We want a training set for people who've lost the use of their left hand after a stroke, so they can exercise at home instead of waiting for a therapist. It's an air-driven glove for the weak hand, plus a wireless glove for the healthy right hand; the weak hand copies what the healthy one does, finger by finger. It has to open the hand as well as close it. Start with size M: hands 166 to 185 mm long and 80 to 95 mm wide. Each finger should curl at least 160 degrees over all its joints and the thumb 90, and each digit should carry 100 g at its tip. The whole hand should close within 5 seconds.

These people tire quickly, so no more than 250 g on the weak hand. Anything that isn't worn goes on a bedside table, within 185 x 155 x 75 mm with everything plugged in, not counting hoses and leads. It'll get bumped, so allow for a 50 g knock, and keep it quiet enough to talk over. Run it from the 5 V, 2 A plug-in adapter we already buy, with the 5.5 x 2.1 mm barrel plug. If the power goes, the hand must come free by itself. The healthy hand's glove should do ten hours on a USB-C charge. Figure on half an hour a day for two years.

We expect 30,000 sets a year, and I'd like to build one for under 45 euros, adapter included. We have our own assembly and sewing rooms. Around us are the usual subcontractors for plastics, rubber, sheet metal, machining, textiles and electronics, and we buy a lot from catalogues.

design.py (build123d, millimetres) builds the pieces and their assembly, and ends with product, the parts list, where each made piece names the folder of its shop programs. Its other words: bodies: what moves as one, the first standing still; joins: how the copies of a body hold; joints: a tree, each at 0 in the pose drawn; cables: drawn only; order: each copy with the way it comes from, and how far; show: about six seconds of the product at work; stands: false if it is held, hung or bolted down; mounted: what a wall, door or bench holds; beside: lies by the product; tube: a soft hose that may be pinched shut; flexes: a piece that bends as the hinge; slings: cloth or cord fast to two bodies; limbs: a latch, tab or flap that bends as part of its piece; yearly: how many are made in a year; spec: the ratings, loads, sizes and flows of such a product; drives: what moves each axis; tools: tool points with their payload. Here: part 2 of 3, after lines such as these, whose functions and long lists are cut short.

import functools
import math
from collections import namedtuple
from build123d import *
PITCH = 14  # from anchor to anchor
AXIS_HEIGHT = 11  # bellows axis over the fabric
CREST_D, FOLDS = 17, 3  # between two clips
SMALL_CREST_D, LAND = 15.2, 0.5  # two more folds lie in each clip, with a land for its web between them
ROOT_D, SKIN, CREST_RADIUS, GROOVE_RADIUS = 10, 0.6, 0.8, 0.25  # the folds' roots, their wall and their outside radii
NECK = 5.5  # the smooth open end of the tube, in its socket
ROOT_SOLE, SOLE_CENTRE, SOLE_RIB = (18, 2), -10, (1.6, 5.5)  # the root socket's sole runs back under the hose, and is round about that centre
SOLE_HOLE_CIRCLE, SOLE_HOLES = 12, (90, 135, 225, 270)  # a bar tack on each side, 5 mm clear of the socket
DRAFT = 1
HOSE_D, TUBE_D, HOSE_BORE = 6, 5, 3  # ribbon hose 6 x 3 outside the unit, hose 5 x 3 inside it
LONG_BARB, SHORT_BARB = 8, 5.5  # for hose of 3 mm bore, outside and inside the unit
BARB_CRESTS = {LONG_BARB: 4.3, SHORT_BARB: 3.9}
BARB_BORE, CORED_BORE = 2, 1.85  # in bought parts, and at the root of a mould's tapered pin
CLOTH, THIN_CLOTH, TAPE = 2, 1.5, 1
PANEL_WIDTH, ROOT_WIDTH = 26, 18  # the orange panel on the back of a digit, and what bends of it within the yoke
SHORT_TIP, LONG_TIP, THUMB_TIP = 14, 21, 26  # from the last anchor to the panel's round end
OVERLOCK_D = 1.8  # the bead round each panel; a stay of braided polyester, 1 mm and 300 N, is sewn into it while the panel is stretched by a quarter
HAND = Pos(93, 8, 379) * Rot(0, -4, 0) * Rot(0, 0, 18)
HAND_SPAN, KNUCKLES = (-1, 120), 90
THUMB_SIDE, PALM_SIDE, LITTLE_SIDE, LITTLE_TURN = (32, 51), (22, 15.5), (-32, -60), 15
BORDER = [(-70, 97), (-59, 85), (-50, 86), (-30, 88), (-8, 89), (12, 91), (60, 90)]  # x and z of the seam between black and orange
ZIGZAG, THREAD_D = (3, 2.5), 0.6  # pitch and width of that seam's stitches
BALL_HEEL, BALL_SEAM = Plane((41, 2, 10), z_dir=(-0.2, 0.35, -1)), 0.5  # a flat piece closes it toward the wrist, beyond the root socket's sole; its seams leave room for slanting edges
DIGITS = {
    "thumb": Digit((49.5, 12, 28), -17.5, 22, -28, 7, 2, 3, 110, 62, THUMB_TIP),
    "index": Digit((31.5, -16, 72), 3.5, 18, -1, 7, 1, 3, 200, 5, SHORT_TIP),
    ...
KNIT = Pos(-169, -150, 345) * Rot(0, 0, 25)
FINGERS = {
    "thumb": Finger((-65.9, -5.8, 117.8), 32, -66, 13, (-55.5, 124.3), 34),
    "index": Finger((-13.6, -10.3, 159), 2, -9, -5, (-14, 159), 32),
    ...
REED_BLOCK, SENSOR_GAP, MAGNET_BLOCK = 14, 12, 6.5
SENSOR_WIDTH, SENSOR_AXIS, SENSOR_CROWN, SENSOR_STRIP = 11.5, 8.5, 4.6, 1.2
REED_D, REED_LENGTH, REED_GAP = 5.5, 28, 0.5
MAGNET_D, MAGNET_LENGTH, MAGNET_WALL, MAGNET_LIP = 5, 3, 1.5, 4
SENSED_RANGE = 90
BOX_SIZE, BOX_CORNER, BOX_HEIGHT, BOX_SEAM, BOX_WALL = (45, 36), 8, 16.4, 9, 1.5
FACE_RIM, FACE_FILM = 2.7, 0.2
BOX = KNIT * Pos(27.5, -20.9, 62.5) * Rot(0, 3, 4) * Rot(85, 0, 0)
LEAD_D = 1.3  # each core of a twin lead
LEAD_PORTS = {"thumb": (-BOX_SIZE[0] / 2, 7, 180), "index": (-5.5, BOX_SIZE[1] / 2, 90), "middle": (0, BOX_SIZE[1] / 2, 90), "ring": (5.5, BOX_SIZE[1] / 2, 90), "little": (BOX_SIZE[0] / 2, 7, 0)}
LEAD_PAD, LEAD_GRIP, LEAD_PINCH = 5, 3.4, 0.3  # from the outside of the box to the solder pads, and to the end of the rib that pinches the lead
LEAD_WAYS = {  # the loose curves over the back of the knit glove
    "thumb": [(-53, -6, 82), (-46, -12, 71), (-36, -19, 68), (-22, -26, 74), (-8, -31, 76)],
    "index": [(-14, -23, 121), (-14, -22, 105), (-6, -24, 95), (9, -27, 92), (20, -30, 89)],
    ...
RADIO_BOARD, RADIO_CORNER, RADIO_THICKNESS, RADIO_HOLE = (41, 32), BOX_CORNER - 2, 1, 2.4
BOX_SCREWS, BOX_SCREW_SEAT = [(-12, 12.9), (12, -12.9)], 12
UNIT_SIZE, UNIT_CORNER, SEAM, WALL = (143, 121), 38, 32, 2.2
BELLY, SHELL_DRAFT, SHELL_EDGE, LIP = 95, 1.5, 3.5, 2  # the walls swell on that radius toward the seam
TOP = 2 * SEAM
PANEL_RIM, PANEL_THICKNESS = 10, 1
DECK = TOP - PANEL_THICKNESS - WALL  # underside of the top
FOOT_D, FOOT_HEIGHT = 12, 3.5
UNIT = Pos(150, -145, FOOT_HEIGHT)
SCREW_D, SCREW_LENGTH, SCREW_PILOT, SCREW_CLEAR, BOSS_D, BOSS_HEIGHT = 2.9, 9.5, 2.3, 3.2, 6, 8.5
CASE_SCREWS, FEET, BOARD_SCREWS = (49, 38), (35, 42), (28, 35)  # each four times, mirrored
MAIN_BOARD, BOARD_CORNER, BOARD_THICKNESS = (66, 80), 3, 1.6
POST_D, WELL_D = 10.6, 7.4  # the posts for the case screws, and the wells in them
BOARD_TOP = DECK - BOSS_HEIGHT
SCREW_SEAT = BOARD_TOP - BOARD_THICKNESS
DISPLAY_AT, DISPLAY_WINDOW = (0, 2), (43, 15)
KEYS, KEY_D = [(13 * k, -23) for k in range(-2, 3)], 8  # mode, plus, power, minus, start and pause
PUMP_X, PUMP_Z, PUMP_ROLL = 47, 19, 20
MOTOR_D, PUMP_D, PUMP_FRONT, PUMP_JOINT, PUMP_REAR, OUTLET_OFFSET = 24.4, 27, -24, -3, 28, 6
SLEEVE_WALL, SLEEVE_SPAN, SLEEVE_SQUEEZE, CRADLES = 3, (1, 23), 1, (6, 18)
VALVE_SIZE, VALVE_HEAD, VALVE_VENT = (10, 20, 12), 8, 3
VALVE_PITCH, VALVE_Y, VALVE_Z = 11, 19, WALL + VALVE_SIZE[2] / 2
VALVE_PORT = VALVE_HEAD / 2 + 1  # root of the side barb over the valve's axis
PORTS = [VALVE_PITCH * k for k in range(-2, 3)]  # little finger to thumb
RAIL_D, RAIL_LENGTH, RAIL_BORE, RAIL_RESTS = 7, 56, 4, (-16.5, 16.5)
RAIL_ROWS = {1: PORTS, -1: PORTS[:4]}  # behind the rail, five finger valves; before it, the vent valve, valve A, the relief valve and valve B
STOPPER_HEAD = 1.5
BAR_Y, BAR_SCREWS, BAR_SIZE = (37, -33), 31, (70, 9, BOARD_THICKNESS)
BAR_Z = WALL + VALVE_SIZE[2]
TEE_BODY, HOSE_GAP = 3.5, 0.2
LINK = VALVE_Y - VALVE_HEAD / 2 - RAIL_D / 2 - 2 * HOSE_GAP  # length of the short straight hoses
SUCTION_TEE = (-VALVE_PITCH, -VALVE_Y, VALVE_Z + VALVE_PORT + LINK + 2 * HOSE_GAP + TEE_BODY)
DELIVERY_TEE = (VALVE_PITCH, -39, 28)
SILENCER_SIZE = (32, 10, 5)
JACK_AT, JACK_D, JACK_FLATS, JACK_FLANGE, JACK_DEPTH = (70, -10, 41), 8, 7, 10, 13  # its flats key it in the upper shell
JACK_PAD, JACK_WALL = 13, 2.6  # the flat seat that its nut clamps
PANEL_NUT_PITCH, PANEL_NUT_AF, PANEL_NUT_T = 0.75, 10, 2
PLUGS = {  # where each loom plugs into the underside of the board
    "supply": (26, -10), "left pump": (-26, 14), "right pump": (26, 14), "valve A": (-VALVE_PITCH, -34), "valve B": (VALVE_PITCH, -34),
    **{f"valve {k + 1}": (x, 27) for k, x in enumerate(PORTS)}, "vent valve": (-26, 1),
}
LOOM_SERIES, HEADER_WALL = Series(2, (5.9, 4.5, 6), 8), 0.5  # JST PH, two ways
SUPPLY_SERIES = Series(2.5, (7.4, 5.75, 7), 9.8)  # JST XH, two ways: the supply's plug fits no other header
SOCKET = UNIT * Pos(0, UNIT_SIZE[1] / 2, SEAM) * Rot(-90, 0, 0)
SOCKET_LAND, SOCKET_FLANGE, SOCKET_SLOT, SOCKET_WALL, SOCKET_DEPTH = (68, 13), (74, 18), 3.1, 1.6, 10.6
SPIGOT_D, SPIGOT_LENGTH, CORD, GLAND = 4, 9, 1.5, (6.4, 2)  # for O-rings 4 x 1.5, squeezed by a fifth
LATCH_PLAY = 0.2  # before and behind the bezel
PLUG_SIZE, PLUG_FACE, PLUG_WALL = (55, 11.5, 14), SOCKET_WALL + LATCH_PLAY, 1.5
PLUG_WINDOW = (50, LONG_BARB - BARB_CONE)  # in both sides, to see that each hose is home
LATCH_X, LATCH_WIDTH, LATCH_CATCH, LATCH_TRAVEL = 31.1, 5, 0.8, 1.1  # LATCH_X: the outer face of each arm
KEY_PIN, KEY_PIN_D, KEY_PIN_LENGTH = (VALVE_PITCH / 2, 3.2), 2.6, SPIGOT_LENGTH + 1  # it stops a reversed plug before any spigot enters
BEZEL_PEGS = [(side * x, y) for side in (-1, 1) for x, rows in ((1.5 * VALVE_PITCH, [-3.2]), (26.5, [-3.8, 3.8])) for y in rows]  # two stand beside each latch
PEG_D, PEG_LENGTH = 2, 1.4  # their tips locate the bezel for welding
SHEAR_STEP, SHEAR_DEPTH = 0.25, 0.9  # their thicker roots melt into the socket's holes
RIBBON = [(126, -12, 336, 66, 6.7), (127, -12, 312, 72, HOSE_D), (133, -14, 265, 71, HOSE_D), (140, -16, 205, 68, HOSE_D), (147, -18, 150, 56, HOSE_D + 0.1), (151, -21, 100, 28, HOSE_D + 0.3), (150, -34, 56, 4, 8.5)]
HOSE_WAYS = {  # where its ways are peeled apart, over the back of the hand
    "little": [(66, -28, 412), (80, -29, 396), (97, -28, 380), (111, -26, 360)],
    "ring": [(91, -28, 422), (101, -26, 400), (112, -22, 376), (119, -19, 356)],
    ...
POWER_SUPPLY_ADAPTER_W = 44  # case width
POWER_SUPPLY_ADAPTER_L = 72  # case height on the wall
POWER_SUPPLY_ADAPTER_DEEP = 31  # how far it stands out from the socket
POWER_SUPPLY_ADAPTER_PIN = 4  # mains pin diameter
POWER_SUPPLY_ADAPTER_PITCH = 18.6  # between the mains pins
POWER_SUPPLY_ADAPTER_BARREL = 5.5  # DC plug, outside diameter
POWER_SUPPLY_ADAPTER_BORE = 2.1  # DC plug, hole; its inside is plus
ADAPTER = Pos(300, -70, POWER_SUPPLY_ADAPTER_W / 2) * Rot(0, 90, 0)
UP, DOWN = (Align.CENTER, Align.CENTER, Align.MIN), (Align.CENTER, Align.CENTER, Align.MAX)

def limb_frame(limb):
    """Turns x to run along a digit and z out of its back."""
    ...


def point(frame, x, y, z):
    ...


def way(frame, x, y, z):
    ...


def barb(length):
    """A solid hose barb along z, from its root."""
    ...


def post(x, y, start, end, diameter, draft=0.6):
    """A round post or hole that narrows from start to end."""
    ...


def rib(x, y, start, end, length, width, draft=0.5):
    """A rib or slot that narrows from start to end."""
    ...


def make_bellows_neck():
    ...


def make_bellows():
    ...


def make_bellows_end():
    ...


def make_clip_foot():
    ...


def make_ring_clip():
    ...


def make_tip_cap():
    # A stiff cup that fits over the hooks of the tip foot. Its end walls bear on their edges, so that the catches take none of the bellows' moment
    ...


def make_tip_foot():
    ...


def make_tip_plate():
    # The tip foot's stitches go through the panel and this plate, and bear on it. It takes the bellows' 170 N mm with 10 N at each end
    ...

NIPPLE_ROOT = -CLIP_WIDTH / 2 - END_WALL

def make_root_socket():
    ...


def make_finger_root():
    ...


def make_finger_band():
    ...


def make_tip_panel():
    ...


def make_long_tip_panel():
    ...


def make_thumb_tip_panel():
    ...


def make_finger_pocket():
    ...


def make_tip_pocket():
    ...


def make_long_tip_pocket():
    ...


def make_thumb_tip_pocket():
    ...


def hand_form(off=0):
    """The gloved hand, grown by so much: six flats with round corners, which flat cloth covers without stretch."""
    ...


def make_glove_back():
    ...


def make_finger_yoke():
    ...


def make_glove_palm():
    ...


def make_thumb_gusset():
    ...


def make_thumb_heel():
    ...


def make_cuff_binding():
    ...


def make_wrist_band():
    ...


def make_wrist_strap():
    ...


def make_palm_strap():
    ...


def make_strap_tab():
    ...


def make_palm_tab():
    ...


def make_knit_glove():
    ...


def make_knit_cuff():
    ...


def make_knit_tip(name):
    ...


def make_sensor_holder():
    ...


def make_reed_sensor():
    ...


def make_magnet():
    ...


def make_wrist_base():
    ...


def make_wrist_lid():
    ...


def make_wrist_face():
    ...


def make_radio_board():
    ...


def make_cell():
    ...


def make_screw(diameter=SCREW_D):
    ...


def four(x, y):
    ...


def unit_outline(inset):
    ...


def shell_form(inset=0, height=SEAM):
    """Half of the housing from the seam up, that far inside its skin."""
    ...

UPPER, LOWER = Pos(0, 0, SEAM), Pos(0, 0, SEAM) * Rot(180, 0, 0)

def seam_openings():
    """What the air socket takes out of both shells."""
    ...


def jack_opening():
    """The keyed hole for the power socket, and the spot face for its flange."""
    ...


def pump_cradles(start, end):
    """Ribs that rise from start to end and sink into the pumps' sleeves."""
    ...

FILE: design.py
def make_lower_shell():
    coils = VALVE_Y + VALVE_HEAD / 2 + VALVE_SIZE[1] / 2
    with BuildPart() as shell:
        add(LOWER * shell_form())
        add(LOWER * shell_form(WALL, SEAM - WALL), mode=Mode.SUBTRACT)
        with BuildSketch(Plane.XY.offset(SEAM)):  # lip
            add(unit_outline(WALL / 2 + 0.1))
            add(unit_outline(WALL + 0.03), mode=Mode.SUBTRACT)
        extrude(amount=LIP)
        for x, y in four(*CASE_SCREWS):
            add(post(x, y, 1, BOARD_TOP, POST_D, 0.6))
            add(post(x, y, 0, SCREW_SEAT, WELL_D, 0.6), mode=Mode.SUBTRACT)
            add(post(x, y, SCREW_SEAT, BOARD_TOP, SCREW_CLEAR, 0), mode=Mode.SUBTRACT)
        for y in BAR_Y:
            for x in (-BAR_SCREWS, BAR_SCREWS):
                add(post(x, y, 1, BAR_Z, BOSS_D + 0.2))
                add(post(x, y, BAR_Z, WALL, SCREW_PILOT + 0.05, 0.25), mode=Mode.SUBTRACT)
        add(pump_cradles(1, PUMP_Z - 8))
        for x in RAIL_RESTS:
            add(rib(x, 0, 1, VALVE_Z - 0.5, 1.3, RAIL_D + 3))
        with Locations((0, 0, VALVE_Z)):
            Cylinder(RAIL_D / 2, RAIL_LENGTH, rotation=(0, 90, 0), mode=Mode.SUBTRACT)
        for side in (-1, 1):  # stops behind the rail's stoppers
            add(rib(side * (RAIL_LENGTH / 2 + STOPPER_HEAD + 1.1), 0, 1, VALVE_Z + 1, 1.3, RAIL_D))
        for side, row in RAIL_ROWS.items():  # kerbs before and behind the valves' coils
            for end in (-1, 1):
                add(rib(sum(row) / len(row), side * coils + end * (VALVE_SIZE[1] / 2 + 0.8), 1, WALL + 1.8, len(row) * VALVE_PITCH, 1.2))
        with Locations((-PUMP_X, -12), (PUMP_X, -12)):  # room air
            with GridLocations(4, 1, 5, 1):
                Box(1.8, 14, 2 * WALL + 1, mode=Mode.SUBTRACT)
        add(seam_openings(), mode=Mode.SUBTRACT)
    return shell.part


def make_upper_shell():
    with BuildPart() as shell:
        add(UPPER * shell_form())
        add(UPPER * shell_form(WALL, DECK - SEAM), mode=Mode.SUBTRACT)
        with BuildSketch(Plane.XY.offset(SEAM)):  # rebate for the lip
            add(unit_outline(WALL / 2))
        extrude(amount=LIP + 0.2, mode=Mode.SUBTRACT)
        with BuildSketch(Plane.XY.offset(TOP)):
            add(unit_outline(PANEL_RIM - 0.15))
        extrude(amount=-PANEL_THICKNESS, mode=Mode.SUBTRACT)
        for x, y in [*four(*CASE_SCREWS), *four(*BOARD_SCREWS)]:
            add(post(x, y, DECK + 1, BOARD_TOP, BOSS_D + 0.3, DRAFT))
            add(post(x, y, BOARD_TOP, DECK + 0.6, SCREW_PILOT + 0.05, 0.25), mode=Mode.SUBTRACT)
        add(pump_cradles(DECK + 1, PUMP_Z + 10))
        with Locations(Location(JACK_AT, (0, 90, 0))):
            add(post(0, 0, -JACK_WALL, -0.5, JACK_PAD, 0))
        add(jack_opening(), mode=Mode.SUBTRACT)
        with BuildSketch(Plane.XY.offset(DECK)):
            with Locations(DISPLAY_AT):
                RectangleRounded(*DISPLAY_WINDOW, 1.5)
            with Locations(*KEYS):
                Circle(KEY_D / 2 + 1)
        extrude(amount=WALL, mode=Mode.SUBTRACT)
        add(seam_openings(), mode=Mode.SUBTRACT)
    return shell.part


def make_top_panel():
    """Smoked, so that the display shines through; the keys sense a finger through it."""
    with BuildPart() as panel:
        extrude(unit_outline(PANEL_RIM), amount=PANEL_THICKNESS)
    return panel.part


# ================================================================ inside the pump unit
def make_main_board():
    with BuildPart() as board:
        with BuildSketch():
            RectangleRounded(*MAIN_BOARD, BOARD_CORNER)
            with Locations(*four(*BOARD_SCREWS)):
                Circle(SCREW_CLEAR / 2, mode=Mode.SUBTRACT)
        extrude(amount=BOARD_THICKNESS)
    return board.part


def make_key_spring():
    with BuildPart() as spring:
        with BuildSketch():
            Circle(KEY_D / 2)
            Circle(KEY_D / 2 - 0.4, mode=Mode.SUBTRACT)
        extrude(amount=TOP - PANEL_THICKNESS - BOARD_TOP)
    return spring.part


def header_key(series, interference=0):
    """The part of a loom's plug that enters its header, with the rib that keys it."""
    length, width, height = series.size
    with BuildPart() as key:
        with BuildSketch(Plane.XY.offset(height)):
            Rectangle(length - 2 * HEADER_WALL + interference, width - 2 * HEADER_WALL + interference)
            Rectangle(series.pitch, width / 2, align=(Align.CENTER, Align.MIN))
        extrude(amount=1.5 - height)
    return key.part


def make_loom_header(series=LOOM_SERIES):
    with BuildPart() as header:
        Box(*series.size, align=UP)
        add(header_key(series), mode=Mode.SUBTRACT)
    return header.part


def make_loom_plug(series=LOOM_SERIES):
    length, width, height = series.size
    with BuildPart() as plug:
        add(header_key(series, 0.05))
        with Locations((0, 0, height)):
            Box(length, width, series.mated - height, align=UP)
        with Locations(*((core * series.pitch / 2, 0, series.mated) for core in (-1, 1))):
            Box(1.4, 2, 3, align=DOWN, mode=Mode.SUBTRACT)
    return plug.part


def make_supply_header():
    return make_loom_header(SUPPLY_SERIES)


def make_supply_plug():
    return make_loom_plug(SUPPLY_SERIES)


def make_foot():
    with BuildPart() as foot:
        Cone(FOOT_D / 2 - 1, FOOT_D / 2, FOOT_HEIGHT, align=DOWN)
    return foot.part


ALONG_Y, AGAINST_Y = (-90, 0, 0), (90, 0, 0)


def make_pump_motor():
    with BuildPart() as motor:
        with Locations(Location((0, PUMP_JOINT, 0), ALONG_Y)):
            Cylinder(MOTOR_D / 2, PUMP_REAR - PUMP_JOINT, align=UP)
        fillet(motor.edges().filter_by(GeomType.CIRCLE).sort_by(Axis.Y)[-1], 0.6)
        with Locations((0, PUMP_REAR, 0)):
            Cylinder(3.2, 3, rotation=ALONG_Y)
            with Locations((0, 0, -9), (0, 0, 9)):  # solder tags
                Box(2, 6, 0.4)
    return motor.part


def make_pump_head():
    with BuildPart() as head:
        with Locations(Location((0, PUMP_FRONT, 0), ALONG_Y)):
            Cylinder(PUMP_D / 2, PUMP_JOINT - PUMP_FRONT, align=UP)
        chamfer(head.edges().filter_by(GeomType.CIRCLE), 0.8)
        inlet = Location((PUMP_D / 2 - 0.2, -VALVE_Y, 0), (0, 90, 0))
        outlet = Location((OUTLET_OFFSET, PUMP_FRONT, 0), AGAINST_Y)
        with Locations(inlet, outlet):
            add(barb(SHORT_BARB))
            Cylinder(BARB_BORE / 2, 2 * SHORT_BARB, mode=Mode.SUBTRACT)
    return head.part


def make_pump_sleeve():
    with BuildPart() as sleeve:
        with BuildSketch():
            Circle(MOTOR_D / 2 + SLEEVE_WALL)
            Circle(MOTOR_D / 2, mode=Mode.SUBTRACT)
        extrude(amount=SLEEVE_SPAN[1] - SLEEVE_SPAN[0])
    return sleeve.part


VALVE_END = VALVE_HEAD / 2 + VALVE_SIZE[1]
VALVE_TAGS = [(x, VALVE_END + 2, 4) for x in (-3.2, 3.2)]


def make_valve_coil(room_port=True):
    with BuildPart() as coil:
        with Locations((0, VALVE_END - VALVE_SIZE[1] / 2, 0)):
            Box(*VALVE_SIZE)
        fillet(coil.edges().filter_by(Axis.Y), 0.6)
        if room_port:
            with Locations((0, VALVE_END, 0)):
                Cylinder(1.4, 2 * VALVE_VENT, rotation=ALONG_Y)
                Cylinder(0.8, 2 * VALVE_VENT, rotation=ALONG_Y, mode=Mode.SUBTRACT)
        with Locations(*VALVE_TAGS):
            Box(0.4, 4, 1.5, align=(Align.CENTER, Align.MAX, Align.CENTER))
    return coil.part


def make_valve_head():
    """The side barb is the common port. The coil opens it to the end barb, as drawn; at rest it opens to room air instead."""
    with BuildPart() as head:
        Cylinder(VALVE_HEAD / 2, VALVE_HEAD, rotation=ALONG_Y)
        Cylinder(2.4, VALVE_PORT, align=UP)
        with Locations(Location((0, -VALVE_HEAD / 2, 0), AGAINST_Y), Pos(0, 0, VALVE_PORT)):
            add(barb(SHORT_BARB))
            Cylinder(BARB_BORE / 2, 2 * SHORT_BARB, mode=Mode.SUBTRACT)
        Sphere(1.8, mode=Mode.SUBTRACT)
    return head.part


def make_stop_valve_coil():
    return make_valve_coil(room_port=False)


def make_stop_valve_head():
    """It has only its two barbs. At rest they are open to each other, as drawn; the coil shuts the way against pressure and vacuum."""
    return make_valve_head()


def make_relief_valve():
    with BuildPart() as valve:
        with Locations(Location((0, -VALVE_HEAD / 2, 0), ALONG_Y)):
            Cylinder(4, 16, align=UP)
        chamfer(valve.edges().filter_by(GeomType.CIRCLE), 0.8)
        with Locations(Location((0, -VALVE_HEAD / 2, 0), AGAINST_Y)):
            add(barb(SHORT_BARB))
            Cylinder(BARB_BORE / 2, 2 * SHORT_BARB, mode=Mode.SUBTRACT)
        with Locations((0, 16 - VALVE_HEAD / 2, 0)):
            Cylinder(1, 8, rotation=ALONG_Y, mode=Mode.SUBTRACT)
    return valve.part


RAIL_BRANCHES = [(x, side) for side, row in RAIL_ROWS.items() for x in row]


def rail_bore(side):
    with BuildPart() as bore:
        with BuildSketch(Plane.YZ.offset(side * RAIL_LENGTH / 2)):
            Circle(RAIL_BORE / 2)
        extrude(amount=-side * RAIL_LENGTH / 2, taper=0.6)
    return bore.part


RAIL_REACH = RAIL_D / 2 + SHORT_BARB


def make_valve_rail():
    with BuildPart() as rail:
        Cylinder(RAIL_D / 2, RAIL_LENGTH, rotation=(0, 90, 0))
        for x, side in RAIL_BRANCHES:
            with Locations(Location((x, 0, 0), (-90 * side, 0, 0))):
                Cylinder(BARB_CRESTS[SHORT_BARB] / 2, RAIL_D / 2, align=UP)
                with Locations((0, 0, RAIL_D / 2)):
                    add(barb(SHORT_BARB))
                add(post(0, 0, RAIL_REACH, 0, CORED_BORE), mode=Mode.SUBTRACT)
        for side in (-1, 1):
            add(rail_bore(side), mode=Mode.SUBTRACT)
    return rail.part


def make_rail_plug():
    with BuildPart() as plug:
        Cylinder(3, STOPPER_HEAD, align=UP)
        Cylinder(RAIL_BORE / 2 + 0.2, 4, align=DOWN)
        chamfer(plug.edges().sort_by(Axis.Z)[0], 0.5)
    return plug.part


def make_valve_bar():
    length, width, thickness = BAR_SIZE
    with BuildPart() as bar:
        with BuildSketch():
            RectangleRounded(length, width, 2)
            with Locations((-BAR_SCREWS, 0), (BAR_SCREWS, 0)):
                Circle(SCREW_CLEAR / 2, mode=Mode.SUBTRACT)
        extrude(amount=thickness)
        for y in (-2.5, 2.5):
            add(rib(0, y, thickness, thickness + 2.5, 2 * BAR_SCREWS - 8, 1.2, DRAFT))
    return bar.part


def make_silencer():
    """Open-cell foam, through which valves A and B breathe."""
    with BuildPart() as silencer:
        Box(*SILENCER_SIZE, align=UP)
    return silencer.part


def make_tee():
    """Its run lies along x, its stem points down."""
    with BuildPart() as tee:
        Cylinder(2.2, 2 * TEE_BODY, rotation=(0, 90, 0))
        Cylinder(2, TEE_BODY, align=DOWN)
        for turn in (90, 180, 270):
            with Locations(Rot(0, turn, 0) * Pos(0, 0, TEE_BODY)):
                add(barb(SHORT_BARB))
        Cylinder(BARB_BORE / 2 + 0.1, 2 * (TEE_BODY + SHORT_BARB), rotation=(0, 90, 0), mode=Mode.SUBTRACT)
        Cylinder(BARB_BORE / 2, TEE_BODY + SHORT_BARB, align=DOWN, mode=Mode.SUBTRACT)
    return tee.part


def hose_along(path, diameter):
    with BuildPart() as hose:
        with BuildSketch(Plane(path @ 0, z_dir=path % 0)):
            Circle(diameter / 2)
            Circle(HOSE_BORE / 2, mode=Mode.SUBTRACT)
        sweep(path=path)
    return hose.part


def hose_between(start, through, end, diameter=TUBE_D, grip=SHORT_BARB):
    """A hose from one barb to another; each is given by its root, with z along it."""
    tips = [point(stem, 0, 0, grip) for stem in (start, end)]
    with BuildLine() as path:
        Line(point(start, 0, 0, HOSE_GAP), tips[0])
        Spline(tips[0], *through, tips[1], tangents=[way(start, 0, 0, 1), way(end, 0, 0, -1)], tangent_scalars=(1, 1))
        Line(tips[1], point(end, 0, 0, HOSE_GAP))
    return hose_along(path.wire(), diameter)


def make_link_hose():
    return hose_along(Edge.make_line((0, 0, 0), (0, 0, LINK)), TUBE_D)


def elbow_hose(rise, run, radius):
    with BuildLine() as path:
        FilletPolyline((0, 0, HOSE_GAP), (0, 0, rise), (0, run - HOSE_GAP, rise), radius=radius)
    return hose_along(path.wire(), TUBE_D)


def make_finger_elbow():
    return elbow_hose(SEAM - VALVE_Z - VALVE_PORT, UNIT_SIZE[1] / 2 - SOCKET_DEPTH - VALVE_Y, 12)


def make_delivery_elbow():
    return elbow_hose(DELIVERY_TEE[2] - VALVE_Z - VALVE_PORT, -VALVE_Y - DELIVERY_TEE[1] - TEE_BODY, 9)


def pump(side):
    return Pos(side * PUMP_X, 0, PUMP_Z) * Rot(0, -PUMP_ROLL if side < 0 else PUMP_ROLL - 180, 0)


def tee_end(at, side):
    return Pos(*at) * Rot(0, 90 * side, 0) * Pos(0, 0, TEE_BODY)


def make_suction_hose(side):
    return hose_between(pump(side) * Pos(PUMP_D / 2, -VALVE_Y, 0) * Rot(0, 90, 0), [], tee_end(SUCTION_TEE, side))


def make_delivery_hose(side):
    return hose_between(pump(side) * Pos(OUTLET_OFFSET, PUMP_FRONT, 0) * Rot(*AGAINST_Y), [(side * 36, DELIVERY_TEE[1], 23)], tee_end(DELIVERY_TEE, side))


def make_finger_hose(name):
    number = list(HOSE_WAYS).index(name)
    ribbon = [(x + (number - 2) * pitch * math.cos(math.radians(twist)), y + (number - 2) * pitch * math.sin(math.radians(twist)), z) for x, y, z, twist, pitch in RIBBON]
    nipple = anchor(name, 0) * Pos(NIPPLE_ROOT, 0, AXIS_HEIGHT) * Rot(0, -90, 0)
    return hose_between(nipple, [*HOSE_WAYS[name], *ribbon], SOCKET * Pos(PORTS[number], 0, PLUG_FACE + PLUG_WALL), HOSE_D, LONG_BARB)


# ================================================================ air and power sockets
def latch_slots(outer, start, end):
    inner = LATCH_X - PLUG_WALL - LATCH_TRAVEL
    with BuildPart() as slots:
        with Locations(*((side * (inner + outer) / 2, 0, (start + end) / 2) for side in (-1, 1))):
            Box(outer - inner, LATCH_WIDTH + 0.6, abs(end - start))
    return slots.part


def make_air_socket():
    with BuildPart() as socket:
        with BuildSketch():
            RectangleRounded(*SOCKET_LAND, 4)
        extrude(amount=-SOCKET_SLOT)
        with BuildSketch(Plane.XY.offset(-SOCKET_SLOT)):
            RectangleRounded(*SOCKET_FLANGE, 5)
        extrude(amount=-SOCKET_WALL)
        with BuildSketch(Plane.XY.offset(-SOCKET_SLOT - SOCKET_WALL)):
            RectangleRounded(SOCKET_LAND[0] - 2.6, SOCKET_LAND[1] - 2.6, 2.5)
        extrude(amount=SOCKET_SLOT, taper=DRAFT, mode=Mode.SUBTRACT)
        for x in PORTS:
            add(post(x, 0, -1, -SOCKET_DEPTH, GLAND[0] + 1.8, DRAFT))
            with Locations(Location((x, 0, -SOCKET_DEPTH), (180, 0, 0))):
                add(barb(SHORT_BARB))
                add(post(0, 0, SHORT_BARB, -SOCKET_WALL, CORED_BORE), mode=Mode.SUBTRACT)
            add(post(x, 0, 0, -GLAND[1], GLAND[0]), mode=Mode.SUBTRACT)
            add(post(x, 0, 0, SOCKET_WALL - SOCKET_DEPTH, SPIGOT_D + 0.45), mode=Mode.SUBTRACT)
        for x, y in BEZEL_PEGS:
            add(post(x, y, 0, -SOCKET_WALL, PEG_D + 0.1), mode=Mode.SUBTRACT)
        add(post(*KEY_PIN, 0, -SOCKET_WALL, KEY_PIN_D + 0.5), mode=Mode.SUBTRACT)
        add(latch_slots(LATCH_X + LATCH_CATCH + 0.3, 0, -SOCKET_WALL), mode=Mode.SUBTRACT)
    return socket.part


def make_socket_bezel():
    with BuildPart() as bezel:
        with BuildSketch():
            RectangleRounded(*SOCKET_FLANGE, 5)
            with Locations(*((x, 0) for x in PORTS)):
                Circle(SPIGOT_D / 2 + 0.2, mode=Mode.SUBTRACT)
            with Locations(KEY_PIN):
                Circle(KEY_PIN_D / 2 + 0.2, mode=Mode.SUBTRACT)
        extrude(amount=SOCKET_WALL)
        chamfer(bezel.faces().sort_by(Axis.Z)[-1].edges(), 0.4)
        for x, y in BEZEL_PEGS:
            add(post(x, y, 0, -PEG_LENGTH, PEG_D, 3))
            add(post(x, y, 0, -SHEAR_DEPTH, PEG_D + 2 * SHEAR_STEP))
        add(latch_slots(LATCH_X + 0.1, 0, SOCKET_WALL), mode=Mode.SUBTRACT)
    return bezel.part


def make_o_ring():
    with BuildPart() as ring:
        Torus((SPIGOT_D + CORD) / 2, CORD / 2)
    return ring.part


PLUG_REAR = PLUG_FACE + PLUG_SIZE[2]


def make_air_plug():
    width, depth, length = PLUG_SIZE
    with BuildPart() as plug:
        with BuildSketch(Plane.XY.offset(PLUG_REAR)):
            RectangleRounded(width, depth, 2.5)
        extrude(amount=-length, taper=DRAFT)
        with BuildSketch(Plane.XY.offset(PLUG_REAR - 0.2)):  # latch arms, rooted at the rear; squeezing them frees the plug
            for side in (-1, 1):
                with Locations((side * (LATCH_X - PLUG_WALL / 2), 0)):
                    Rectangle(PLUG_WALL, LATCH_WIDTH)
        extrude(amount=-PLUG_REAR - 2.8, taper=0.5)
        for side in (-1, 1):
            add(rib(side * (width / 2 + LATCH_X - 1) / 2, 0, PLUG_REAR, PLUG_REAR - 1.8, LATCH_X - width / 2 + 1, LATCH_WIDTH + 0.1, 0))
            with BuildSketch(Plane.XZ):
                Polygon(*((side * x, z) for x, z in [(LATCH_X - 0.6, -LATCH_PLAY), (LATCH_X + LATCH_CATCH, -LATCH_PLAY), (LATCH_X + LATCH_CATCH, -0.7), (LATCH_X - 0.6, -3)][::side]), align=None)
            extrude(amount=LATCH_WIDTH / 2 - 0.4, both=True)
        with BuildSketch(Plane.XY.offset(PLUG_REAR)):
            RectangleRounded(width - 2 * PLUG_WALL, depth - 2 * PLUG_WALL, 1.2)
        extrude(amount=PLUG_WALL - length, taper=DRAFT, mode=Mode.SUBTRACT)
        with BuildSketch(Plane.XZ):
            with Locations((0, PLUG_FACE + PLUG_WALL)):
                Rectangle(*PLUG_WINDOW, align=(Align.CENTER, Align.MIN))
        extrude(amount=depth, both=True, taper=-DRAFT, mode=Mode.SUBTRACT)
        with Locations(*((x, 0, PLUG_FACE) for x in PORTS)):
            add(post(0, 0, 0, -SPIGOT_LENGTH, SPIGOT_D + 0.05))
        chamfer(plug.edges().group_by(Axis.Z)[0], 0.4)
        add(post(*KEY_PIN, PLUG_FACE, PLUG_FACE - KEY_PIN_LENGTH, KEY_PIN_D))
        chamfer(plug.edges().group_by(Axis.Z)[0], 0.4)
        with Locations(*((x, 0, PLUG_FACE + PLUG_WALL) for x in PORTS)):
            Cylinder(BARB_CRESTS[LONG_BARB] / 2, PLUG_WALL / 2, align=DOWN)
            add(barb(LONG_BARB))
            for mouth in (LONG_BARB, -PLUG_WALL - SPIGOT_LENGTH):
                add(post(0, 0, mouth, -PLUG_WALL / 2, CORED_BORE), mode=Mode.SUBTRACT)
    return plug.part


JACK_TAGS = [(x, 0, -JACK_DEPTH - 2) for x in (-2, 2)]


def make_power_socket():
    """For a barrel plug 5.5 x 2.1, with its pin as plus."""
    with BuildPart() as jack:
        Cylinder(JACK_D / 2, 8, align=DOWN)
        Box(JACK_FLANGE, JACK_FLATS, 2 * JACK_DEPTH, mode=Mode.INTERSECT)
        Cylinder(JACK_FLANGE / 2, 2, align=UP)
        Cylinder(3.25, JACK_DEPTH, align=DOWN)
        with Locations(*JACK_TAGS):
            Box(0.4, 2, 3, align=UP)
        with BuildSketch(Plane.XY.offset(2)):
            Circle(2.75)
            Circle(1.05, mode=Mode.SUBTRACT)
        extrude(amount=-9.5, mode=Mode.SUBTRACT)
    return jack.part


def make_socket_nut():
    with BuildPart() as nut:
        with BuildSketch():
            RegularPolygon(PANEL_NUT_AF / 2, 6, major_radius=False)
            Circle(JACK_D / 2, mode=Mode.SUBTRACT)
        extrude(amount=PANEL_NUT_T)
    return nut.part


def make_power_supply_adapter_case():
    with BuildPart() as case:
        with Locations((0, -4, POWER_SUPPLY_ADAPTER_DEEP / 2)):
            Box(POWER_SUPPLY_ADAPTER_W, POWER_SUPPLY_ADAPTER_L, POWER_SUPPLY_ADAPTER_DEEP)
        fillet(case.edges().filter_by(Axis.Z), 6)
        fillet(case.faces().sort_by(Axis.Z)[-1].edges(), 3)
        with BuildSketch(Plane.XY.offset(-17)):  # the nose fills the socket's well
            Polygon((17.6, 0), (12.6, 6.8), (-12.6, 6.8), (-17.6, 0), (-12.6, -6.8), (12.6, -6.8), align=None)
            fillet(vertices(), 2)
        extrude(amount=17)
        with Locations((-POWER_SUPPLY_ADAPTER_PITCH / 2, 0, -22), (POWER_SUPPLY_ADAPTER_PITCH / 2, 0, -22)):
            Cylinder(POWER_SUPPLY_ADAPTER_PIN / 2 - 0.1, 10)  # the pins' sleeves
        with Locations(Location((0, -4 - POWER_SUPPLY_ADAPTER_L / 2 - 5, POWER_SUPPLY_ADAPTER_DEEP / 2), (90, 0, 0))):
            Cone(3.8, 2.8, 10)  # the lead's bend relief
    return case.part


def make_power_supply_adapter_pins():
    with BuildPart() as pins:
        with Locations((-POWER_SUPPLY_ADAPTER_PITCH / 2, 0, -31.5), (POWER_SUPPLY_ADAPTER_PITCH / 2, 0, -31.5)):
            Cylinder(POWER_SUPPLY_ADAPTER_PIN / 2, 9)
        fillet(pins.edges().filter_by(GeomType.CIRCLE).group_by(Axis.Z)[0], 0.35 * POWER_SUPPLY_ADAPTER_PIN)
    return pins.part


def make_power_supply_adapter_lead():
    start = -4 - POWER_SUPPLY_ADAPTER_L / 2 - 10
    with BuildPart() as lead:
        with Locations(Location((0, start - 17.5, POWER_SUPPLY_ADAPTER_DEEP / 2), (90, 0, 0))):
            Cylinder(1.8, 35)
        with Locations(Location((0, start - 46, POWER_SUPPLY_ADAPTER_DEEP / 2), (90, 0, 0))):
            Cylinder(5, 22)  # the DC plug's grip
        fillet(lead.edges().filter_by(GeomType.CIRCLE).group_by(Axis.Y)[0], 0.8)
    return lead.part


def make_power_supply_adapter_barrel():
    with BuildPart() as barrel:
        with Locations(Location((0, -4 - POWER_SUPPLY_ADAPTER_L / 2 - 71.75, POWER_SUPPLY_ADAPTER_DEEP / 2), (90, 0, 0))):
            Cylinder(POWER_SUPPLY_ADAPTER_BARREL / 2, 9.5)
            Cylinder(POWER_SUPPLY_ADAPTER_BORE / 2, 9.5, mode=Mode.SUBTRACT)
    return barrel.part


# ================================================================ places
GAPS = [(name, gap) for name, digit in DIGITS.items() for gap in range(1, digit.gaps + 1)]
CLIPS = [(name, gap) for name, gap in GAPS if gap < DIGITS[name].gaps]
BENDS = [(name, gap) for name, gap in GAPS if gap > DIGITS[name].fixed]
MIDDLE_GAPS = [(name, gap) for name, gap in GAPS if gap > 1]
FOUR_FINGERS = [name for name in DIGITS if name != "thumb"]
ROOTS = [(name, DIGITS[name].fixed + 1) for name in FOUR_FINGERS]
BANDS = [place for place in CLIPS if place in BENDS and place not in ROOTS]
POCKETS = [(name, number) for name, number in CLIPS if number >= DIGITS[name].pocket]
TIPS = [(name, digit.gaps) for name, digit in DIGITS.items()]
SHORT_TIPS, LONG_TIPS, THUMB_TIPS = ([(name, gap) for name, gap in TIPS if DIGITS[name].tip == tip] for tip in (SHORT_TIP, LONG_TIP, THUMB_TIP))
LOOMS = [name for name in PLUGS if name != "supply"]
FINGER_VALVES = [Pos(x, VALVE_Y, VALVE_Z) for x in PORTS]
REVERSING_VALVES = [Pos(x, -VALVE_Y, VALVE_Z) * Rot(0, 0, 180) for x in (-VALVE_PITCH, VALVE_PITCH)]  # A draws, B fills
VENT_VALVE = Pos(PORTS[0], -VALVE_Y, VALVE_Z) * Rot(0, 0, 180)  # its side barb is open to the room
STOP_VALVES = [*FINGER_VALVES, VENT_VALVE]
LINKS = [
    *(Pos(x, 0, VALVE_Z) * Rot(-90 * side, 0, 0) * Pos(0, 0, RAIL_D / 2 + HOSE_GAP) for x, side in RAIL_BRANCHES),
    REVERSING_VALVES[0] * Pos(0, 0, VALVE_PORT + HOSE_GAP),
]
JACK = UNIT * Pos(*JACK_AT) * Rot(0, 90, 0) * Rot(0, 0, 90)
PLUG_GRIP, LEAD_END = 2, 57  # from the wall to the plug's grip, and from there to where its loose lead goes on
ADAPTER_OUTLET = (0, -14 - POWER_SUPPLY_ADAPTER_L / 2, POWER_SUPPLY_ADAPTER_DEEP / 2)
POWER_PLUG = JACK * Pos(0, 0, PLUG_GRIP + LEAD_END) * Rot(90, 0, 0) * Pos(*ADAPTER_OUTLET).inverse()

def anchor(name, number):
    return HAND * limb_frame(DIGITS[name]) * Pos(number * PITCH, 0, 0)


def on_axis(name, number):
    return anchor(name, number) * Pos(0, 0, AXIS_HEIGHT) * Rot(0, 90, 0)


def under_board(plug):
    return UNIT * Pos(*PLUGS[plug], SCREW_SEAT) * Rot(180, 0, 0)


def sensor(name):
    return KNIT * limb_frame(FINGERS[name])


def lead_pad(name, core):
    """Where one core (-1 or 1) of a sensor's lead is soldered to the radio board."""
    x, y, turn = LEAD_PORTS[name]
    return point(Pos(x, y) * Rot(0, 0, turn), -LEAD_PAD, core * 1.3, 0)[:2]


REED_TAIL = SENSOR_GAP / 2 - REED_GAP - REED_LENGTH

if __name__ == "__main__":
    bellows_neck, bellows, bellows_end = make_bellows_neck(), make_bellows(), make_bellows_end()
    clip, clip_foot, cap, tip_foot, tip_plate, socket = make_ring_clip(), make_clip_foot(), make_tip_cap(), make_tip_foot(), make_tip_plate(), make_root_socket()
    finger_root, band, tip_panel, long_tip_panel = make_finger_root(), make_finger_band(), make_tip_panel(), make_long_tip_panel()
    pocket, tip_pocket, long_tip_pocket = make_finger_pocket(), make_tip_pocket(), make_long_tip_pocket()
    holder, reed, magnet = make_sensor_holder(), make_reed_sensor(), make_magnet()
    screw, small_screw, foot, key_spring = make_screw(), make_screw(2.2), make_foot(), make_key_spring()
    header, loom_plug, stop_coil, stop_head = make_loom_header(), make_loom_plug(), make_stop_valve_coil(), make_stop_valve_head()
    motor, pump_head, sleeve, coil, valve_head = make_pump_motor(), make_pump_head(), make_pump_sleeve(), make_valve_coil(), make_valve_head()
    rail_plug, bar, tee, link, elbow, o_ring = make_rail_plug(), make_valve_bar(), make_tee(), make_link_hose(), make_finger_elbow(), make_o_ring()
    assembly = Compound(children=[
        UNIT * make_lower_shell(),  # Lower shell-1
        UNIT * make_upper_shell(),  # Upper shell-1
        UNIT * Pos(0, 0, TOP - PANEL_THICKNESS) * make_top_panel(),  # Top panel-1
        UNIT * Pos(0, 0, SCREW_SEAT) * make_main_board(),  # Main board-1
        *[UNIT * Pos(x, y, BOARD_TOP) * key_spring for x, y in KEYS],  # Key spring
        *[under_board(name) * header for name in LOOMS],  # Loom header
        *[under_board(name) * loom_plug for name in LOOMS],  # Loom plug
        under_board("supply") * make_supply_header(),  # Supply header-1
        under_board("supply") * make_supply_plug(),  # Supply plug-1
        *[UNIT * Pos(x, y, SCREW_SEAT) * Rot(180, 0, 0) * screw for x, y in [*four(*CASE_SCREWS), *four(*BOARD_SCREWS)]],  # Screw
        *[UNIT * Pos(x, y, BAR_Z + BAR_SIZE[2]) * screw for y in BAR_Y for x in (-BAR_SCREWS, BAR_SCREWS)],  # Screw
        *[UNIT * Pos(x, y) * foot for x, y in four(*FEET)],  # Foot
        *[UNIT * pump(side) * motor for side in (-1, 1)],  # Pump motor
        *[UNIT * pump(side) * pump_head for side in (-1, 1)],  # Pump head
        *[UNIT * pump(side) * Pos(0, SLEEVE_SPAN[0], 0) * Rot(*ALONG_Y) * sleeve for side in (-1, 1)],  # Pump sleeve
        *[UNIT * place * coil for place in REVERSING_VALVES],  # Valve coil
        *[UNIT * place * valve_head for place in REVERSING_VALVES],  # Valve head
        *[UNIT * place * stop_coil for place in STOP_VALVES],  # Stop valve coil
        *[UNIT * place * stop_head for place in STOP_VALVES],  # Stop valve head
        UNIT * Pos(0, -VALVE_Y, VALVE_Z) * Rot(0, 0, 180) * make_relief_valve(),  # Relief valve-1
        UNIT * Pos(0, 0, VALVE_Z) * make_valve_rail(),  # Valve rail-1
        *[UNIT * Pos(side * RAIL_LENGTH / 2, 0, VALVE_Z) * Rot(0, 90 * side, 0) * rail_plug for side in (-1, 1)],  # Rail plug
        *[UNIT * Pos(0, y, BAR_Z) * bar for y in BAR_Y],  # Valve bar
        UNIT * Pos(0, -VALVE_Y - VALVE_END - VALVE_VENT, WALL + SILENCER_SIZE[1] / 2) * Rot(*AGAINST_Y) * make_silencer(),  # Silencer-1
        *[UNIT * place * link for place in LINKS],  # Link hose
        UNIT * Pos(*SUCTION_TEE) * tee,  # Tee-1
        UNIT * Pos(*DELIVERY_TEE) * Rot(90, 0, 0) * tee,  # Tee-2
        UNIT * make_suction_hose(-1),  # Left suction hose-1
        UNIT * make_suction_hose(1),  # Right suction hose-1
        UNIT * make_delivery_hose(-1),  # Left delivery hose-1
        UNIT * make_delivery_hose(1),  # Right delivery hose-1
        UNIT * REVERSING_VALVES[1] * Pos(0, 0, VALVE_PORT) * make_delivery_elbow(),  # Delivery elbow-1
        *[UNIT * place * Pos(0, 0, VALVE_PORT) * elbow for place in FINGER_VALVES],  # Finger elbow
        SOCKET * make_air_socket(),  # Air socket-1
        SOCKET * make_socket_bezel(),  # Socket bezel-1
        *[SOCKET * Pos(x, 0, -GLAND[1] / 2) * o_ring for x in PORTS],  # O-ring
        SOCKET * make_air_plug(),  # Air plug-1
        JACK * make_power_socket(),  # Power socket-1
        JACK * Pos(0, 0, -JACK_WALL) * Rot(180, 0, 0) * make_socket_nut(),  # Socket nut-1
        ADAPTER * make_power_supply_adapter_case(),  # Adapter case-1
        ADAPTER * make_power_supply_adapter_pins(),  # Adapter pins-1
        POWER_PLUG * make_power_supply_adapter_lead(),  # Adapter lead-1
        POWER_PLUG * make_power_supply_adapter_barrel(),  # Adapter barrel-1
        Pos() * make_finger_hose("thumb"),  # Thumb hose-1
        Pos() * make_finger_hose("index"),  # Index hose-1
        Pos() * make_finger_hose("middle"),  # Middle hose-1
        Pos() * make_finger_hose("ring"),  # Ring hose-1
        Pos() * make_finger_hose("little"),  # Little hose-1
        HAND * make_glove_back(),  # Glove back-1
        HAND * make_glove_palm(),  # Glove palm-1
        HAND * make_thumb_gusset(),  # Thumb gusset-1
        HAND * BALL_HEEL.location * make_thumb_heel(),  # Thumb heel-1
        HAND * make_palm_strap(),  # Palm strap-1
        HAND * make_cuff_binding(),  # Cuff binding-1
        HAND * make_wrist_band(),  # Wrist band-1
        HAND * make_wrist_strap(),  # Wrist strap-1
        HAND * make_strap_tab(),  # Strap tab-1
        HAND * make_palm_tab(),  # Palm tab-1
        HAND * make_finger_yoke(),  # Finger yoke-1
        *[anchor(*place) * finger_root for place in ROOTS],  # Finger root
        *[anchor(*place) * band for place in BANDS],  # Finger band
        *[anchor(*place) * tip_panel for place in SHORT_TIPS],  # Tip panel
        *[anchor(*place) * long_tip_panel for place in LONG_TIPS],  # Long tip panel
        anchor(*THUMB_TIPS[0]) * make_thumb_tip_panel(),  # Thumb tip panel-1
        *[anchor(*place) * pocket for place in POCKETS],  # Finger pocket
        *[anchor(*place) * tip_pocket for place in SHORT_TIPS],  # Tip pocket
        *[anchor(*place) * long_tip_pocket for place in LONG_TIPS],  # Long tip pocket
        anchor(*THUMB_TIPS[0]) * make_thumb_tip_pocket(),  # Thumb tip pocket-1
        *[anchor(name, 0) * socket for name in DIGITS],  # Root socket
        *[anchor(name, gap) * clip_foot for name, gap in CLIPS],  # Clip foot
        *[anchor(name, digit.gaps) * tip_foot for name, digit in DIGITS.items()],  # Tip foot
        *[anchor(name, digit.gaps) * Pos(0, 0, -THIN_CLOTH) * tip_plate for name, digit in DIGITS.items()],  # Tip plate
        *[on_axis(name, 0) * bellows_neck for name in DIGITS],  # Bellows neck
        *[on_axis(name, gap - 1) * bellows for name, gap in MIDDLE_GAPS],  # Bellows
        *[on_axis(name, digit.gaps) * bellows_end for name, digit in DIGITS.items()],  # Bellows end
        *[anchor(name, gap) * clip for name, gap in CLIPS],  # Ring clip
        *[anchor(name, digit.gaps) * cap for name, digit in DIGITS.items()],  # Tip cap
        KNIT * make_knit_glove(),  # Knit glove-1
        KNIT * make_knit_cuff(),  # Knit cuff-1
        KNIT * make_knit_tip("thumb"),  # Knit thumb tip-1
        KNIT * make_knit_tip("index"),  # Knit index tip-1
        KNIT * make_knit_tip("middle"),  # Knit middle tip-1
        KNIT * make_knit_tip("ring"),  # Knit ring tip-1
        KNIT * make_knit_tip("little"),  # Knit little tip-1
        *[sensor(name) * holder for name in FINGERS],  # Sensor holder
        *[sensor(name) * Pos(REED_TAIL, 0, SENSOR_AXIS) * Rot(0, 90, 0) * reed for name in FINGERS],  # Reed sensor
        *[sensor(name) * Pos(SENSOR_GAP / 2 + MAGNET_WALL, 0, SENSOR_AXIS) * Rot(0, 90, 0) * magnet for name in FINGERS],  # Magnet
        BOX * make_wrist_base(),  # Wrist base-1
        BOX * make_wrist_lid(),  # Wrist lid-1
        BOX * Pos(0, 0, BOX_HEIGHT - FACE_FILM) * make_wrist_face(),  # Wrist face-1
        BOX * Pos(0, 0, BOX_SEAM - RADIO_THICKNESS) * make_radio_board(),  # Radio board-1
        BOX * Pos(0, 0, BOX_WALL) * make_cell(),  # Cell-1
        *[BOX * Pos(x, y, BOX_SCREW_SEAT) * small_screw for x, y in BOX_SCREWS],  # Small screw
    ])


# ================================================================ the product
def made(name, material, finish, **more):
    return {name: {"folder": name.lower().replace(" ", "_"), "material": material, "finish": finish, **more}}


def bought(names, sold_as, material, finish, grams, **more):
    return {name: {"bought": sold_as, "material": material, "finish": finish, "grams": grams, **more} for name in names.split(", ")}


def copies(piece, count, first=1):
    return [f"{piece}-{number}" for number in range(first, first + count)]


def nth(piece, places, place):
    return f"{piece}-{list(places).index(place) + 1}"


def block(name, number):
    """The root socket, ring clip or tip cap at that anchor."""
    if number == 0:
        return nth("Root socket", DIGITS, name)
    return nth("Tip cap", DIGITS, name) if number == DIGITS[name].gaps else nth("Ring clip", CLIPS, (name, number))


def copy_at(place, kinds):
    return next(nth(piece, places, place) for piece, places in kinds.items() if place in places)


def cloth_under(name, number):
    """What the anchor of that number is sewn onto."""
    if number <= DIGITS[name].fixed:
        return "Thumb gusset-1" if name == "thumb" else "Finger yoke-1" if (name, number) == ("ring", 1) else "Glove back-1"
    return copy_at((name, number), {"Finger root": ROOTS, "Finger band": BANDS, "Tip panel": SHORT_TIPS, "Long tip panel": LONG_TIPS, "Thumb tip panel": THUMB_TIPS})


def pocket_under(name, number):
    return copy_at((name, number), {"Finger pocket": POCKETS, "Tip pocket": SHORT_TIPS, "Long tip pocket": LONG_TIPS, "Thumb tip pocket": THUMB_TIPS})


def tube_in(name, gap):
    """The length of a digit's bellows that lies in a gap, or beyond the last one."""
    return nth("Bellows", MIDDLE_GAPS, (name, gap)) if (name, gap) in MIDDLE_GAPS else nth("Bellows neck" if gap == 1 else "Bellows end", DIGITS, name)


def sewn_anchor(name, number):
    if number == DIGITS[name].gaps:
        return nth("Tip foot", DIGITS, name)
    return nth("Clip foot", CLIPS, (name, number)) if number else block(name, 0)


def link_of(name, gap):
    return f"{name} {gap}" if gap > DIGITS[name].fixed else "frame"


def link_copies(name, gap):
    tip = [tube_in(name, gap + 1), nth("Tip plate", DIGITS, name)] if gap == DIGITS[name].gaps else []
    pocket = [pocket_under(name, gap)] if gap >= DIGITS[name].pocket else []
    return [tube_in(name, gap), block(name, gap), sewn_anchor(name, gap), cloth_under(name, gap), *pocket, *tip]


def gap_range(name):
    return DIGITS[name].sweep / (DIGITS[name].gaps - DIGITS[name].fixed)


def twist_of(name):
    """How far round the digit its bellows lies from the plane in which the wearer's joints bend."""
    return math.radians(DIGITS[name].guide - DIGITS[name].roll)


def gap_axis(name):
    return way(anchor(name, 0), 0, math.cos(twist_of(name)), math.sin(twist_of(name)))


def gap_torque(name, kpa):
    return round((kpa * THRUST_PER_KPA - FOLD_FORCE) * AXIS_HEIGHT * math.cos(twist_of(name)) / 1000, 3)


def knit_tip_of(name):
    return f"Knit {name} tip-1"


def put(names, frame=Pos(), towards=(0, 0, 1), travel=40):
    return {"put": names.split(", ") if isinstance(names, str) else names, "from": way(frame, *towards), "travel": travel}


def threaded(*names):
    return {"put": list(names), "in_place": "threaded"}


def sewing_steps(name):
    """Socket, feet and tip plate are sewn to the open panel, and the pocket after them."""
    digit, frame = DIGITS[name], anchor(name, 0)
    return [
        *(put(cloth_under(name, number), frame, travel=10) for number in range(digit.fixed + 1, digit.gaps + 1)),
        put(nth("Tip plate", DIGITS, name), frame, (0, 0, -1), 10),
        put([sewn_anchor(name, number) for number in range(digit.gaps + 1)], frame, travel=10),
        *(put(pocket_under(name, number), frame, (0, 0, -1), 10) for number in range(digit.pocket, digit.gaps + 1)),
    ]


def bellows_steps(name):
    """When all sewing is done, the tube's neck is bonded into its socket, the tube is laid on the feet, and clips and cap are snapped over it."""
    digit, frame = DIGITS[name], anchor(name, 0)
    return [
        put(tube_in(name, 1), frame, (1, 0, 0), NECK + 2),
        *(put(tube_in(name, gap), frame, travel=20) for gap in range(2, digit.gaps + 2)),
        put([block(name, gap) for gap in range(1, digit.gaps + 1)], frame, travel=25),
    ]


def curl(share, names=tuple(DIGITS)):
    """Both gloves' digits, bent through that share of their ranges."""
    return {**{link_of(name, gap): round(share * gap_range(name), 1) for name, gap in BENDS if name in names}, **{f"mirror {name}": round(share * SENSED_RANGE) for name in names}}


def cable(diameter, colour, points, bodies=None):
    """Each point takes its direction from its neighbours, and lies on the frame unless it is given a body."""
    points = [Vector(*at) for at in points]
    ways = [(points[min(k + 1, len(points) - 1)] - at).normalized() + (at - points[k - 1]).normalized() if 0 < k < len(points) - 1 else points[1] - at if k == 0 else at - points[-2] for k, at in enumerate(points)]
    return {"d": diameter, "finish": f"{colour} plastic", "through": [[body, list(at), list(heading.normalized())] for body, at, heading in zip(bodies or ["frame"] * len(points), points, ways)]}


def edge_places(name, step):
    """Places at about that step up one edge of a digit's panel, round its tip and down the other, with y pointing outward, and the link of each."""
    digit, edge = DIGITS[name], PANEL_WIDTH / 2
    start, end = (min(number for other, number in BANDS if other == name) - 0.45) * PITCH, digit.gaps * PITCH + digit.tip - edge
    along, around = round((end - start) / step), round(math.pi * edge / step)
    side = [start + (end - start) * k / along for k in range(along)]
    path = [*((x, 0) for x in side), *((end, -180 * k / around) for k in range(around + 1)), *((x, 180) for x in side[::-1])]
    return [anchor(name, 0) * Pos(x, 0, 0) * Rot(0, 0, turn) * Pos(0, edge, 0) for x, turn in path], [link_of(name, min(round(x / PITCH), digit.gaps)) for x, _ in path]


def stay(name):
    """One overlocked cord from under the root socket round the digit's tip and back. The socket's bar tacks hold both its ends, so it brings the bellows' thrust back there."""
    places, links = edge_places(name, PITCH / 2)
    first, last = ([point(anchor(name, 0), x, side * SOLE_HOLE_CIRCLE / 2, -CLOTH) for x in (SOLE_CENTRE - SOLE_HOLE_CIRCLE / 2, 0)[::side]] for side in (1, -1))
    return cable(OVERLOCK_D, "#e56a14", [*first, *(point(place, 0, -OVERLOCK_D / 3, -THIN_CLOTH / 2) for place in places), *last], ["frame"] * 2 + links + ["frame"] * 2)


def on_glove(view, x, z, off=0):
    """The point of the glove's face that is seen at x and z, looking along the view's y."""
    sight = Axis(point(view, x, -KNUCKLES, z), way(view, 0, 1, 0))
    return point(HAND, *hand_form(off).find_intersection_points(sight)[0][0])


def border_seam():
    """Zigzag stitches over the butted edges of back and yoke."""
    pitch, width = ZIGZAG
    border = Wire.make_polygon(BORDER[2:], close=False)
    count = round(2 * border.length / pitch)
    places = [border @ (k / count) for k in range(count)]
    return cable(THREAD_D, "#18181b", [on_glove(Pos(), at.X, at.Y + width * (k % 2 - 0.5)) for k, at in enumerate(places) if at.X < THUMB_SIDE[1] - pitch])


def box_stitch(view, length, width):
    """Four rows of stitches behind the tip of a tab."""
    middle = Vector(-length / 2 - 5, 0)
    corners = [middle + Vector(x, z) for x, z in ((length / 2, 0), (0, width / 2), (-length / 2, 0), (0, -width / 2))]
    rows = [(start, (start + end) / 2, end) for start, end in zip(corners, corners[1:] + corners[:1])]
    return [cable(THREAD_D, "#3a3a3e", [on_glove(view, at.X, at.Y, 2 * THIN_CLOTH) for at in row]) for row in rows]


def loom(plug, tags, route):
    """The red and the black lead from a load's tags, along its route, up to its plug."""
    (x, y), (pitch, _, mated) = PLUGS[plug], LOOM_SERIES if plug in LOOMS else SUPPLY_SERIES
    return [
        cable(1, colour, [tag, *(point(UNIT, a + core * 0.6, b, c) for a, b, c in route), *(point(UNIT, x + core * pitch / 2, y, z) for z in (SCREW_SEAT - mated - 2.5, SCREW_SEAT - mated + 3))])
        for colour, core, tag in zip(("red", "black"), (-1, 1), tags)
    ]


def sensor_lead(name, core):
    x, y, turn = LEAD_PORTS[name]
    port = BOX * Pos(x, y, BOX_SEAM + LEAD_D / 2) * Rot(0, 0, turn)
    side = core * LEAD_D / 2
    route = [point(sensor(name), REED_TAIL, 0, SENSOR_AXIS), point(sensor(name), REED_TAIL - 3, 0, SENSOR_AXIS), *(point(KNIT, *at) for at in LEAD_WAYS[name]), point(port, 2, 0, 0)]
    outward = Vector(*way(KNIT, 0, -1, 0))
    beside = [(Vector(*route[k + 1]) - Vector(*route[max(k - 1, 0)])).cross(outward).normalized() * side for k in range(len(route) - 1)]
    return cable(LEAD_D, "black", [*(Vector(*at) + shift for at, shift in zip(route, beside)), point(port, 2, side, 0), point(port, -2, side, 0), point(BOX, *lead_pad(name, core), BOX_SEAM + 0.4)])


# A bellows pushes on the area of its mean diameter, with 15 N at the working pressure. Panel and stay pull back as hard, 11 mm under its axis, and that couple curls the digit.
# The panel stretches over the wearer's knuckles until its stay is taut. A gap then grows by 10.5 mm in a fist (11 on the little finger), of which the stay's ease is a third.
# The folds, of TPU of 80 Shore A (15 MPa), take 2 N of the thrust half closed and 5.5 N in a fist, which leaves 0.14 and 0.10 N m. The drives are rated for the fist.
# Their wall is then strained by 22% at the axis and 27% on the outer side, a twentieth of what this rubber bears, and springs back.
# They are moulded as they sit on a straight finger, so a vented glove lies open; vacuum pulls a stiff finger straight.
FOLD_FORCE = 5.5
WORKING_KPA, RELIEF_KPA, STALL_KPA = 120, 135, 150  # the relief valve opens; it passes all that the pumps give; the pumps stall
MEAN_CREST_D = (FOLDS * CREST_D + 2 * SMALL_CREST_D) / (FOLDS + 2)
THRUST_PER_KPA = math.pi / 4 * ((MEAN_CREST_D + ROOT_D) / 2 - SKIN) ** 2 / 1000
FINGER_HOSES = {name: f"{name.capitalize()} hose-1" for name in HOSE_WAYS}
KNIT_COPIES = ["Knit glove-1", "Knit cuff-1", *map(knit_tip_of, FINGERS)]
BLACK_CLOTH, ORANGE_CLOTH, ORANGE, BLACK = "#18181b fabric", "#ee7418 fabric", "#f26a1b plastic", "black plastic"
PUMP = "miniature diaphragm air pump, 370 motor, 5 V 2.2 W, 2.6 l/min, +150 and -80 kPa"
VALVE = "miniature solenoid air valve 3/2, 5 V 0.6 W, -80 to 200 kPa"
STOP_VALVE = "miniature solenoid air valve 2/2, normally open, tight both ways, 5 V 0.6 W, -80 to 250 kPa"
KNIT_GLOVE = "seamless knit glove with touch-screen fingertips, size M, polyester and elastane"
ADAPTER_NAME = "plug-in power supply 230 V to 5 V, 2 A, 10 W, class II, short-circuit proof, DC plug 5.5 x 2.1"

product = {
    "name": "Pneumatic hand rehabilitation glove with wireless mirror glove",
    "yearly": 30000,
    "pieces": {
        **made("Lower shell", "ABS", ORANGE), **made("Upper shell", "ABS", ORANGE), **made("Top panel", "PC", "#1b1b20 plastic"),
        **made("Main board", "FR4", "green"), **made("Pump sleeve", "foam", "black foam"), **made("Silencer", "foam", "grey foam"),
        **made("Valve rail", "acetal (POM)", "white plastic"), **made("Valve bar", "ABS", BLACK),
        **made("Air socket", "acetal (POM)", BLACK), **made("Socket bezel", "acetal (POM)", BLACK), **made("Air plug", "acetal (POM)", BLACK),
        **made("Glove back", "fabric", BLACK_CLOTH), **made("Glove palm", "fabric", BLACK_CLOTH), **made("Thumb gusset", "fabric", BLACK_CLOTH), **made("Thumb heel", "fabric", BLACK_CLOTH),
        **made("Cuff binding", "fabric", BLACK_CLOTH), **made("Wrist band", "fabric", BLACK_CLOTH), **made("Wrist strap", "fabric", BLACK_CLOTH), **made("Strap tab", "fabric", BLACK_CLOTH),
        **made("Palm strap", "fabric", ORANGE_CLOTH), **made("Palm tab", "fabric", BLACK_CLOTH),
        **made("Finger yoke", "fabric", ORANGE_CLOTH), **made("Finger root", "fabric", ORANGE_CLOTH), **made("Finger band", "fabric", ORANGE_CLOTH),
        **made("Tip panel", "fabric", ORANGE_CLOTH), **made("Long tip panel", "fabric", ORANGE_CLOTH), **made("Thumb tip panel", "fabric", ORANGE_CLOTH),
        **made("Finger pocket", "fabric", ORANGE_CLOTH), **made("Tip pocket", "fabric", ORANGE_CLOTH), **made("Long tip pocket", "fabric", ORANGE_CLOTH), **made("Thumb tip pocket", "fabric", ORANGE_CLOTH),
        **made("Root socket", "ABS", BLACK), **made("Ring clip", "acetal (POM)", BLACK), **made("Clip foot", "PA6", BLACK), **made("Tip cap", "PA6", BLACK),
        **made("Tip foot", "PA6", BLACK), **made("Tip plate", "PA6", BLACK),
        **made("Bellows neck", "TPU", BLACK, flexible=True), **made("Bellows", "TPU", BLACK, flexible=True), **made("Bellows end", "TPU", BLACK, flexible=True),
        **made("Sensor holder", "TPE", "black rubber"), **made("Wrist base", "ABS", "white plastic"), **made("Wrist lid", "ABS", "white plastic"),
        **made("Wrist face", "PC", "#26262a plastic"), **made("Radio board", "FR4", "green"),
        "Screw": {"bought": "TAPPING 2.9x9.5"}, "Small screw": {"bought": "TAPPING 2.2x9.5"}, "Foot": {"bought": "FOOT 12x3.5"},
        "O-ring": {"bought": "ORING 4x1.5", "material": "rubber NBR"}, "Magnet": {"bought": "MAGNET 5x3"},
        **bought("Power socket", "DC barrel socket, panel 5.5 x 2.1, M8x0.75 with two flats, 12 V 3 A", "brass", "nickel", 3,
                 threads=[{"male": True, "d": JACK_D, "pitch": PANEL_NUT_PITCH, "from": [0, 0, 0], "to": [0, 0, -8]}]),
        **bought("Socket nut", "thin panel nut M8x0.75, hexagon 10, 2 thick, brass", "brass", "nickel", 0.69,
                 threads=[{"male": False, "d": JACK_D, "pitch": PANEL_NUT_PITCH, "from": [0, 0, 0], "to": [0, 0, PANEL_NUT_T]}]),
        **bought("Adapter case", ADAPTER_NAME, "black plastic", BLACK, 65), **bought("Adapter pins", ADAPTER_NAME, "brass, nickel plated", "nickel", 2.3),
        **bought("Adapter lead", ADAPTER_NAME, "copper wire, pvc", "black pvc", 22), **bought("Adapter barrel", ADAPTER_NAME, "brass, nickel plated", "nickel", 1.2),
        **bought("Key spring", "touch key spring 8 x 14, nickel plated", "spring steel", "nickel", 0.2),
        **bought("Loom header", "JST B2B-PH-K header, 2 ways, 2 A", "PA6", "white plastic", 0.1),
        **bought("Loom plug", "JST PHR-2 plug with crimp contacts, 2 A", "PA6", "white plastic", 0.1),
        **bought("Supply header", "JST B2B-XH-A header, 2 ways, 3 A", "PA6", "white plastic", 0.2),
        **bought("Supply plug", "JST XHP-2 plug with crimp contacts, 3 A", "PA6", "white plastic", 0.2),
        **bought("Pump motor", PUMP, "steel", "zinc steel", 48), **bought("Pump head", PUMP, "ABS", "white plastic", 14),
